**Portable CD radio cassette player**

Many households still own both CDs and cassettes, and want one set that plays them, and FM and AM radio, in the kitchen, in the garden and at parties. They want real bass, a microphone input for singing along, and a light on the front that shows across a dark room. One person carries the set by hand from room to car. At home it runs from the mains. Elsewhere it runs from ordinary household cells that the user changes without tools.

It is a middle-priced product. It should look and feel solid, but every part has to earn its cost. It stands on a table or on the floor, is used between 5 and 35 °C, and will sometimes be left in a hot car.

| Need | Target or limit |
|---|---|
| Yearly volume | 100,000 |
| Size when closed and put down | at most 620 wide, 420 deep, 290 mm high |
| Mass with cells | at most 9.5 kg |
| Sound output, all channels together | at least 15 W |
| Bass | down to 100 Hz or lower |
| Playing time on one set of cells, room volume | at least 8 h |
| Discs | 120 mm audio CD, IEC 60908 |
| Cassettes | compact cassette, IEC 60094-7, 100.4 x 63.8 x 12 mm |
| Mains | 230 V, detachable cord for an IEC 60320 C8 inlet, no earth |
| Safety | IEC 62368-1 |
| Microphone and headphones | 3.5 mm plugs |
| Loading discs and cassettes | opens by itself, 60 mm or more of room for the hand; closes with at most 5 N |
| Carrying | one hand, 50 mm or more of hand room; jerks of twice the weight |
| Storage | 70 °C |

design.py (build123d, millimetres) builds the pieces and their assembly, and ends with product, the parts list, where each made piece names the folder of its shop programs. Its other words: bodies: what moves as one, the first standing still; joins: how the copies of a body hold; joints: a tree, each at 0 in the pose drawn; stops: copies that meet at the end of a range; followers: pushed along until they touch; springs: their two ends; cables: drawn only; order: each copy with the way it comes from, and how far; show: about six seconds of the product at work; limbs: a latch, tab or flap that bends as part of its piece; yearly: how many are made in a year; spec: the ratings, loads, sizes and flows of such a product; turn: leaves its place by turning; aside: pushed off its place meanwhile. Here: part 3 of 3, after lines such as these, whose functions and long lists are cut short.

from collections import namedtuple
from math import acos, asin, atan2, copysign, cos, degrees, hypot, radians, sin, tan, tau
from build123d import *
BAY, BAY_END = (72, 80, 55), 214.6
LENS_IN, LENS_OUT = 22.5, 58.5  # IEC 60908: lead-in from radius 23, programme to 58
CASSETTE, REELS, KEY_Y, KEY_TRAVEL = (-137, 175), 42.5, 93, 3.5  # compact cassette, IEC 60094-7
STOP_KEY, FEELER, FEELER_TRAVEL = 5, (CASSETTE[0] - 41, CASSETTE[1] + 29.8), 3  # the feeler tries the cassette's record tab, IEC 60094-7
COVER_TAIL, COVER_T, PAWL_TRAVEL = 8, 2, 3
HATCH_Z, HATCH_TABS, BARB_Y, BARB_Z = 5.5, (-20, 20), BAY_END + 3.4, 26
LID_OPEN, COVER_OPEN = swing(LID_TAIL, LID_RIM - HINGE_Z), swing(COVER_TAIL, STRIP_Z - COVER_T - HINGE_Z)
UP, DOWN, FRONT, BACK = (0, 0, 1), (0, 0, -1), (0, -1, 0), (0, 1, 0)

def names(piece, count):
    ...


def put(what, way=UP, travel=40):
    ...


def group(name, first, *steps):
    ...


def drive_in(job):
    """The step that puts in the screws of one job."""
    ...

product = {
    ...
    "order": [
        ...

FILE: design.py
        {"group": "tape deck", "steps": [{"put": ["Tape deck-1", *names("Reel", 2), *names("Key lever", 6), "Eject catch-1", "Tab feeler-1"]}, put(names("Tape key", 6))]},
        group("microphone", "Power key board-1", put("Microphone socket-1"), put(["Level pot-1", "Pot shaft-1"]), put("Level knob-1")),
        group("spine", "Upper panel-1", put("Sound buttons-1", DOWN), put("Sound key board-1", DOWN), drive_in("Sound")),

        group("top", "Upper cabinet-1", put("@spine"), drive_in("spine"), put(["Power buttons-1", "Volume buttons-1", "CD buttons-1"], DOWN, 80),
              put("@microphone", DOWN, 80), put(["Volume key board-1", "CD key board-1"], DOWN, 80), *(drive_in(name) for name in ("Power", "Volume", "CD")),
              put(["Latch-1", "Latch pawl-1"]),
              put(["CD drive-1", "Turntable-1", "Pickup-1", *names("Isolator", 4)], DOWN, 70), put(names("Washer", 4), DOWN, 60),
              put("@tape deck", DOWN, 70), drive_in("drives"),
              put("@cd lid"), {**put("@cassette lid"), "aside": {"Eject catch-1": (-PAWL_TRAVEL, 0, 0)}}, put("@key cover"), drive_in("seats")),
        put("Handle-1", UP, 60), put("@top", UP, 100), drive_in("towers"),  # the cassette lid is opened for the two screws under it
        put(names("Front foot", 2) + names("Rear foot", 2), DOWN, 10), *(put(names("Cell", 8)[k::2], DOWN, 50) for k in (0, 1)),
        {"put": ["Battery lid-1"], "turn": {"at": (0, BAY[1] - 2, HATCH_Z + 1), "axis": (-1, 0, 0), "angle": 12}, "from": (0, 1, -0.2), "travel": 15},
    ],
    "show": [
        {"move": {"power button 1": 1.2}, "seconds": 0.2}, {"move": {"power button 1": 0}, "seconds": 0.2},
        {"move": {"cd lid": LID_OPEN}, "seconds": 1}, {"move": {"cd pawl": PAWL_TRAVEL}, "seconds": 0.2}, {"light": True, "seconds": 0.5},
        {"move": {"spindle": 720, "pickup": LENS_OUT - LENS_IN, "aerial": 100, "key cover": COVER_OPEN}, "seconds": 1.2},
        {"move": {"key 2": KEY_TRAVEL}, "seconds": 0.2}, {"move": {"take-up reel": 360, "supply reel": 360}, "seconds": 0.6, "steady": True},
        {"move": {"key 2": 0, f"key {STOP_KEY}": KEY_TRAVEL}, "seconds": 0.3}, {"move": {"cassette lid": LID_OPEN}, "seconds": 0.9},
        {"move": {"cassette lid": 0}, "seconds": 0.6}, {"move": {f"key {STOP_KEY}": 0, "key cover": 0, "handle": 90}, "seconds": 0.8},
    ],
    "spec": {"size": [551, 370, None], "grams": 8400, "volts": 230, "watts": 28},
}
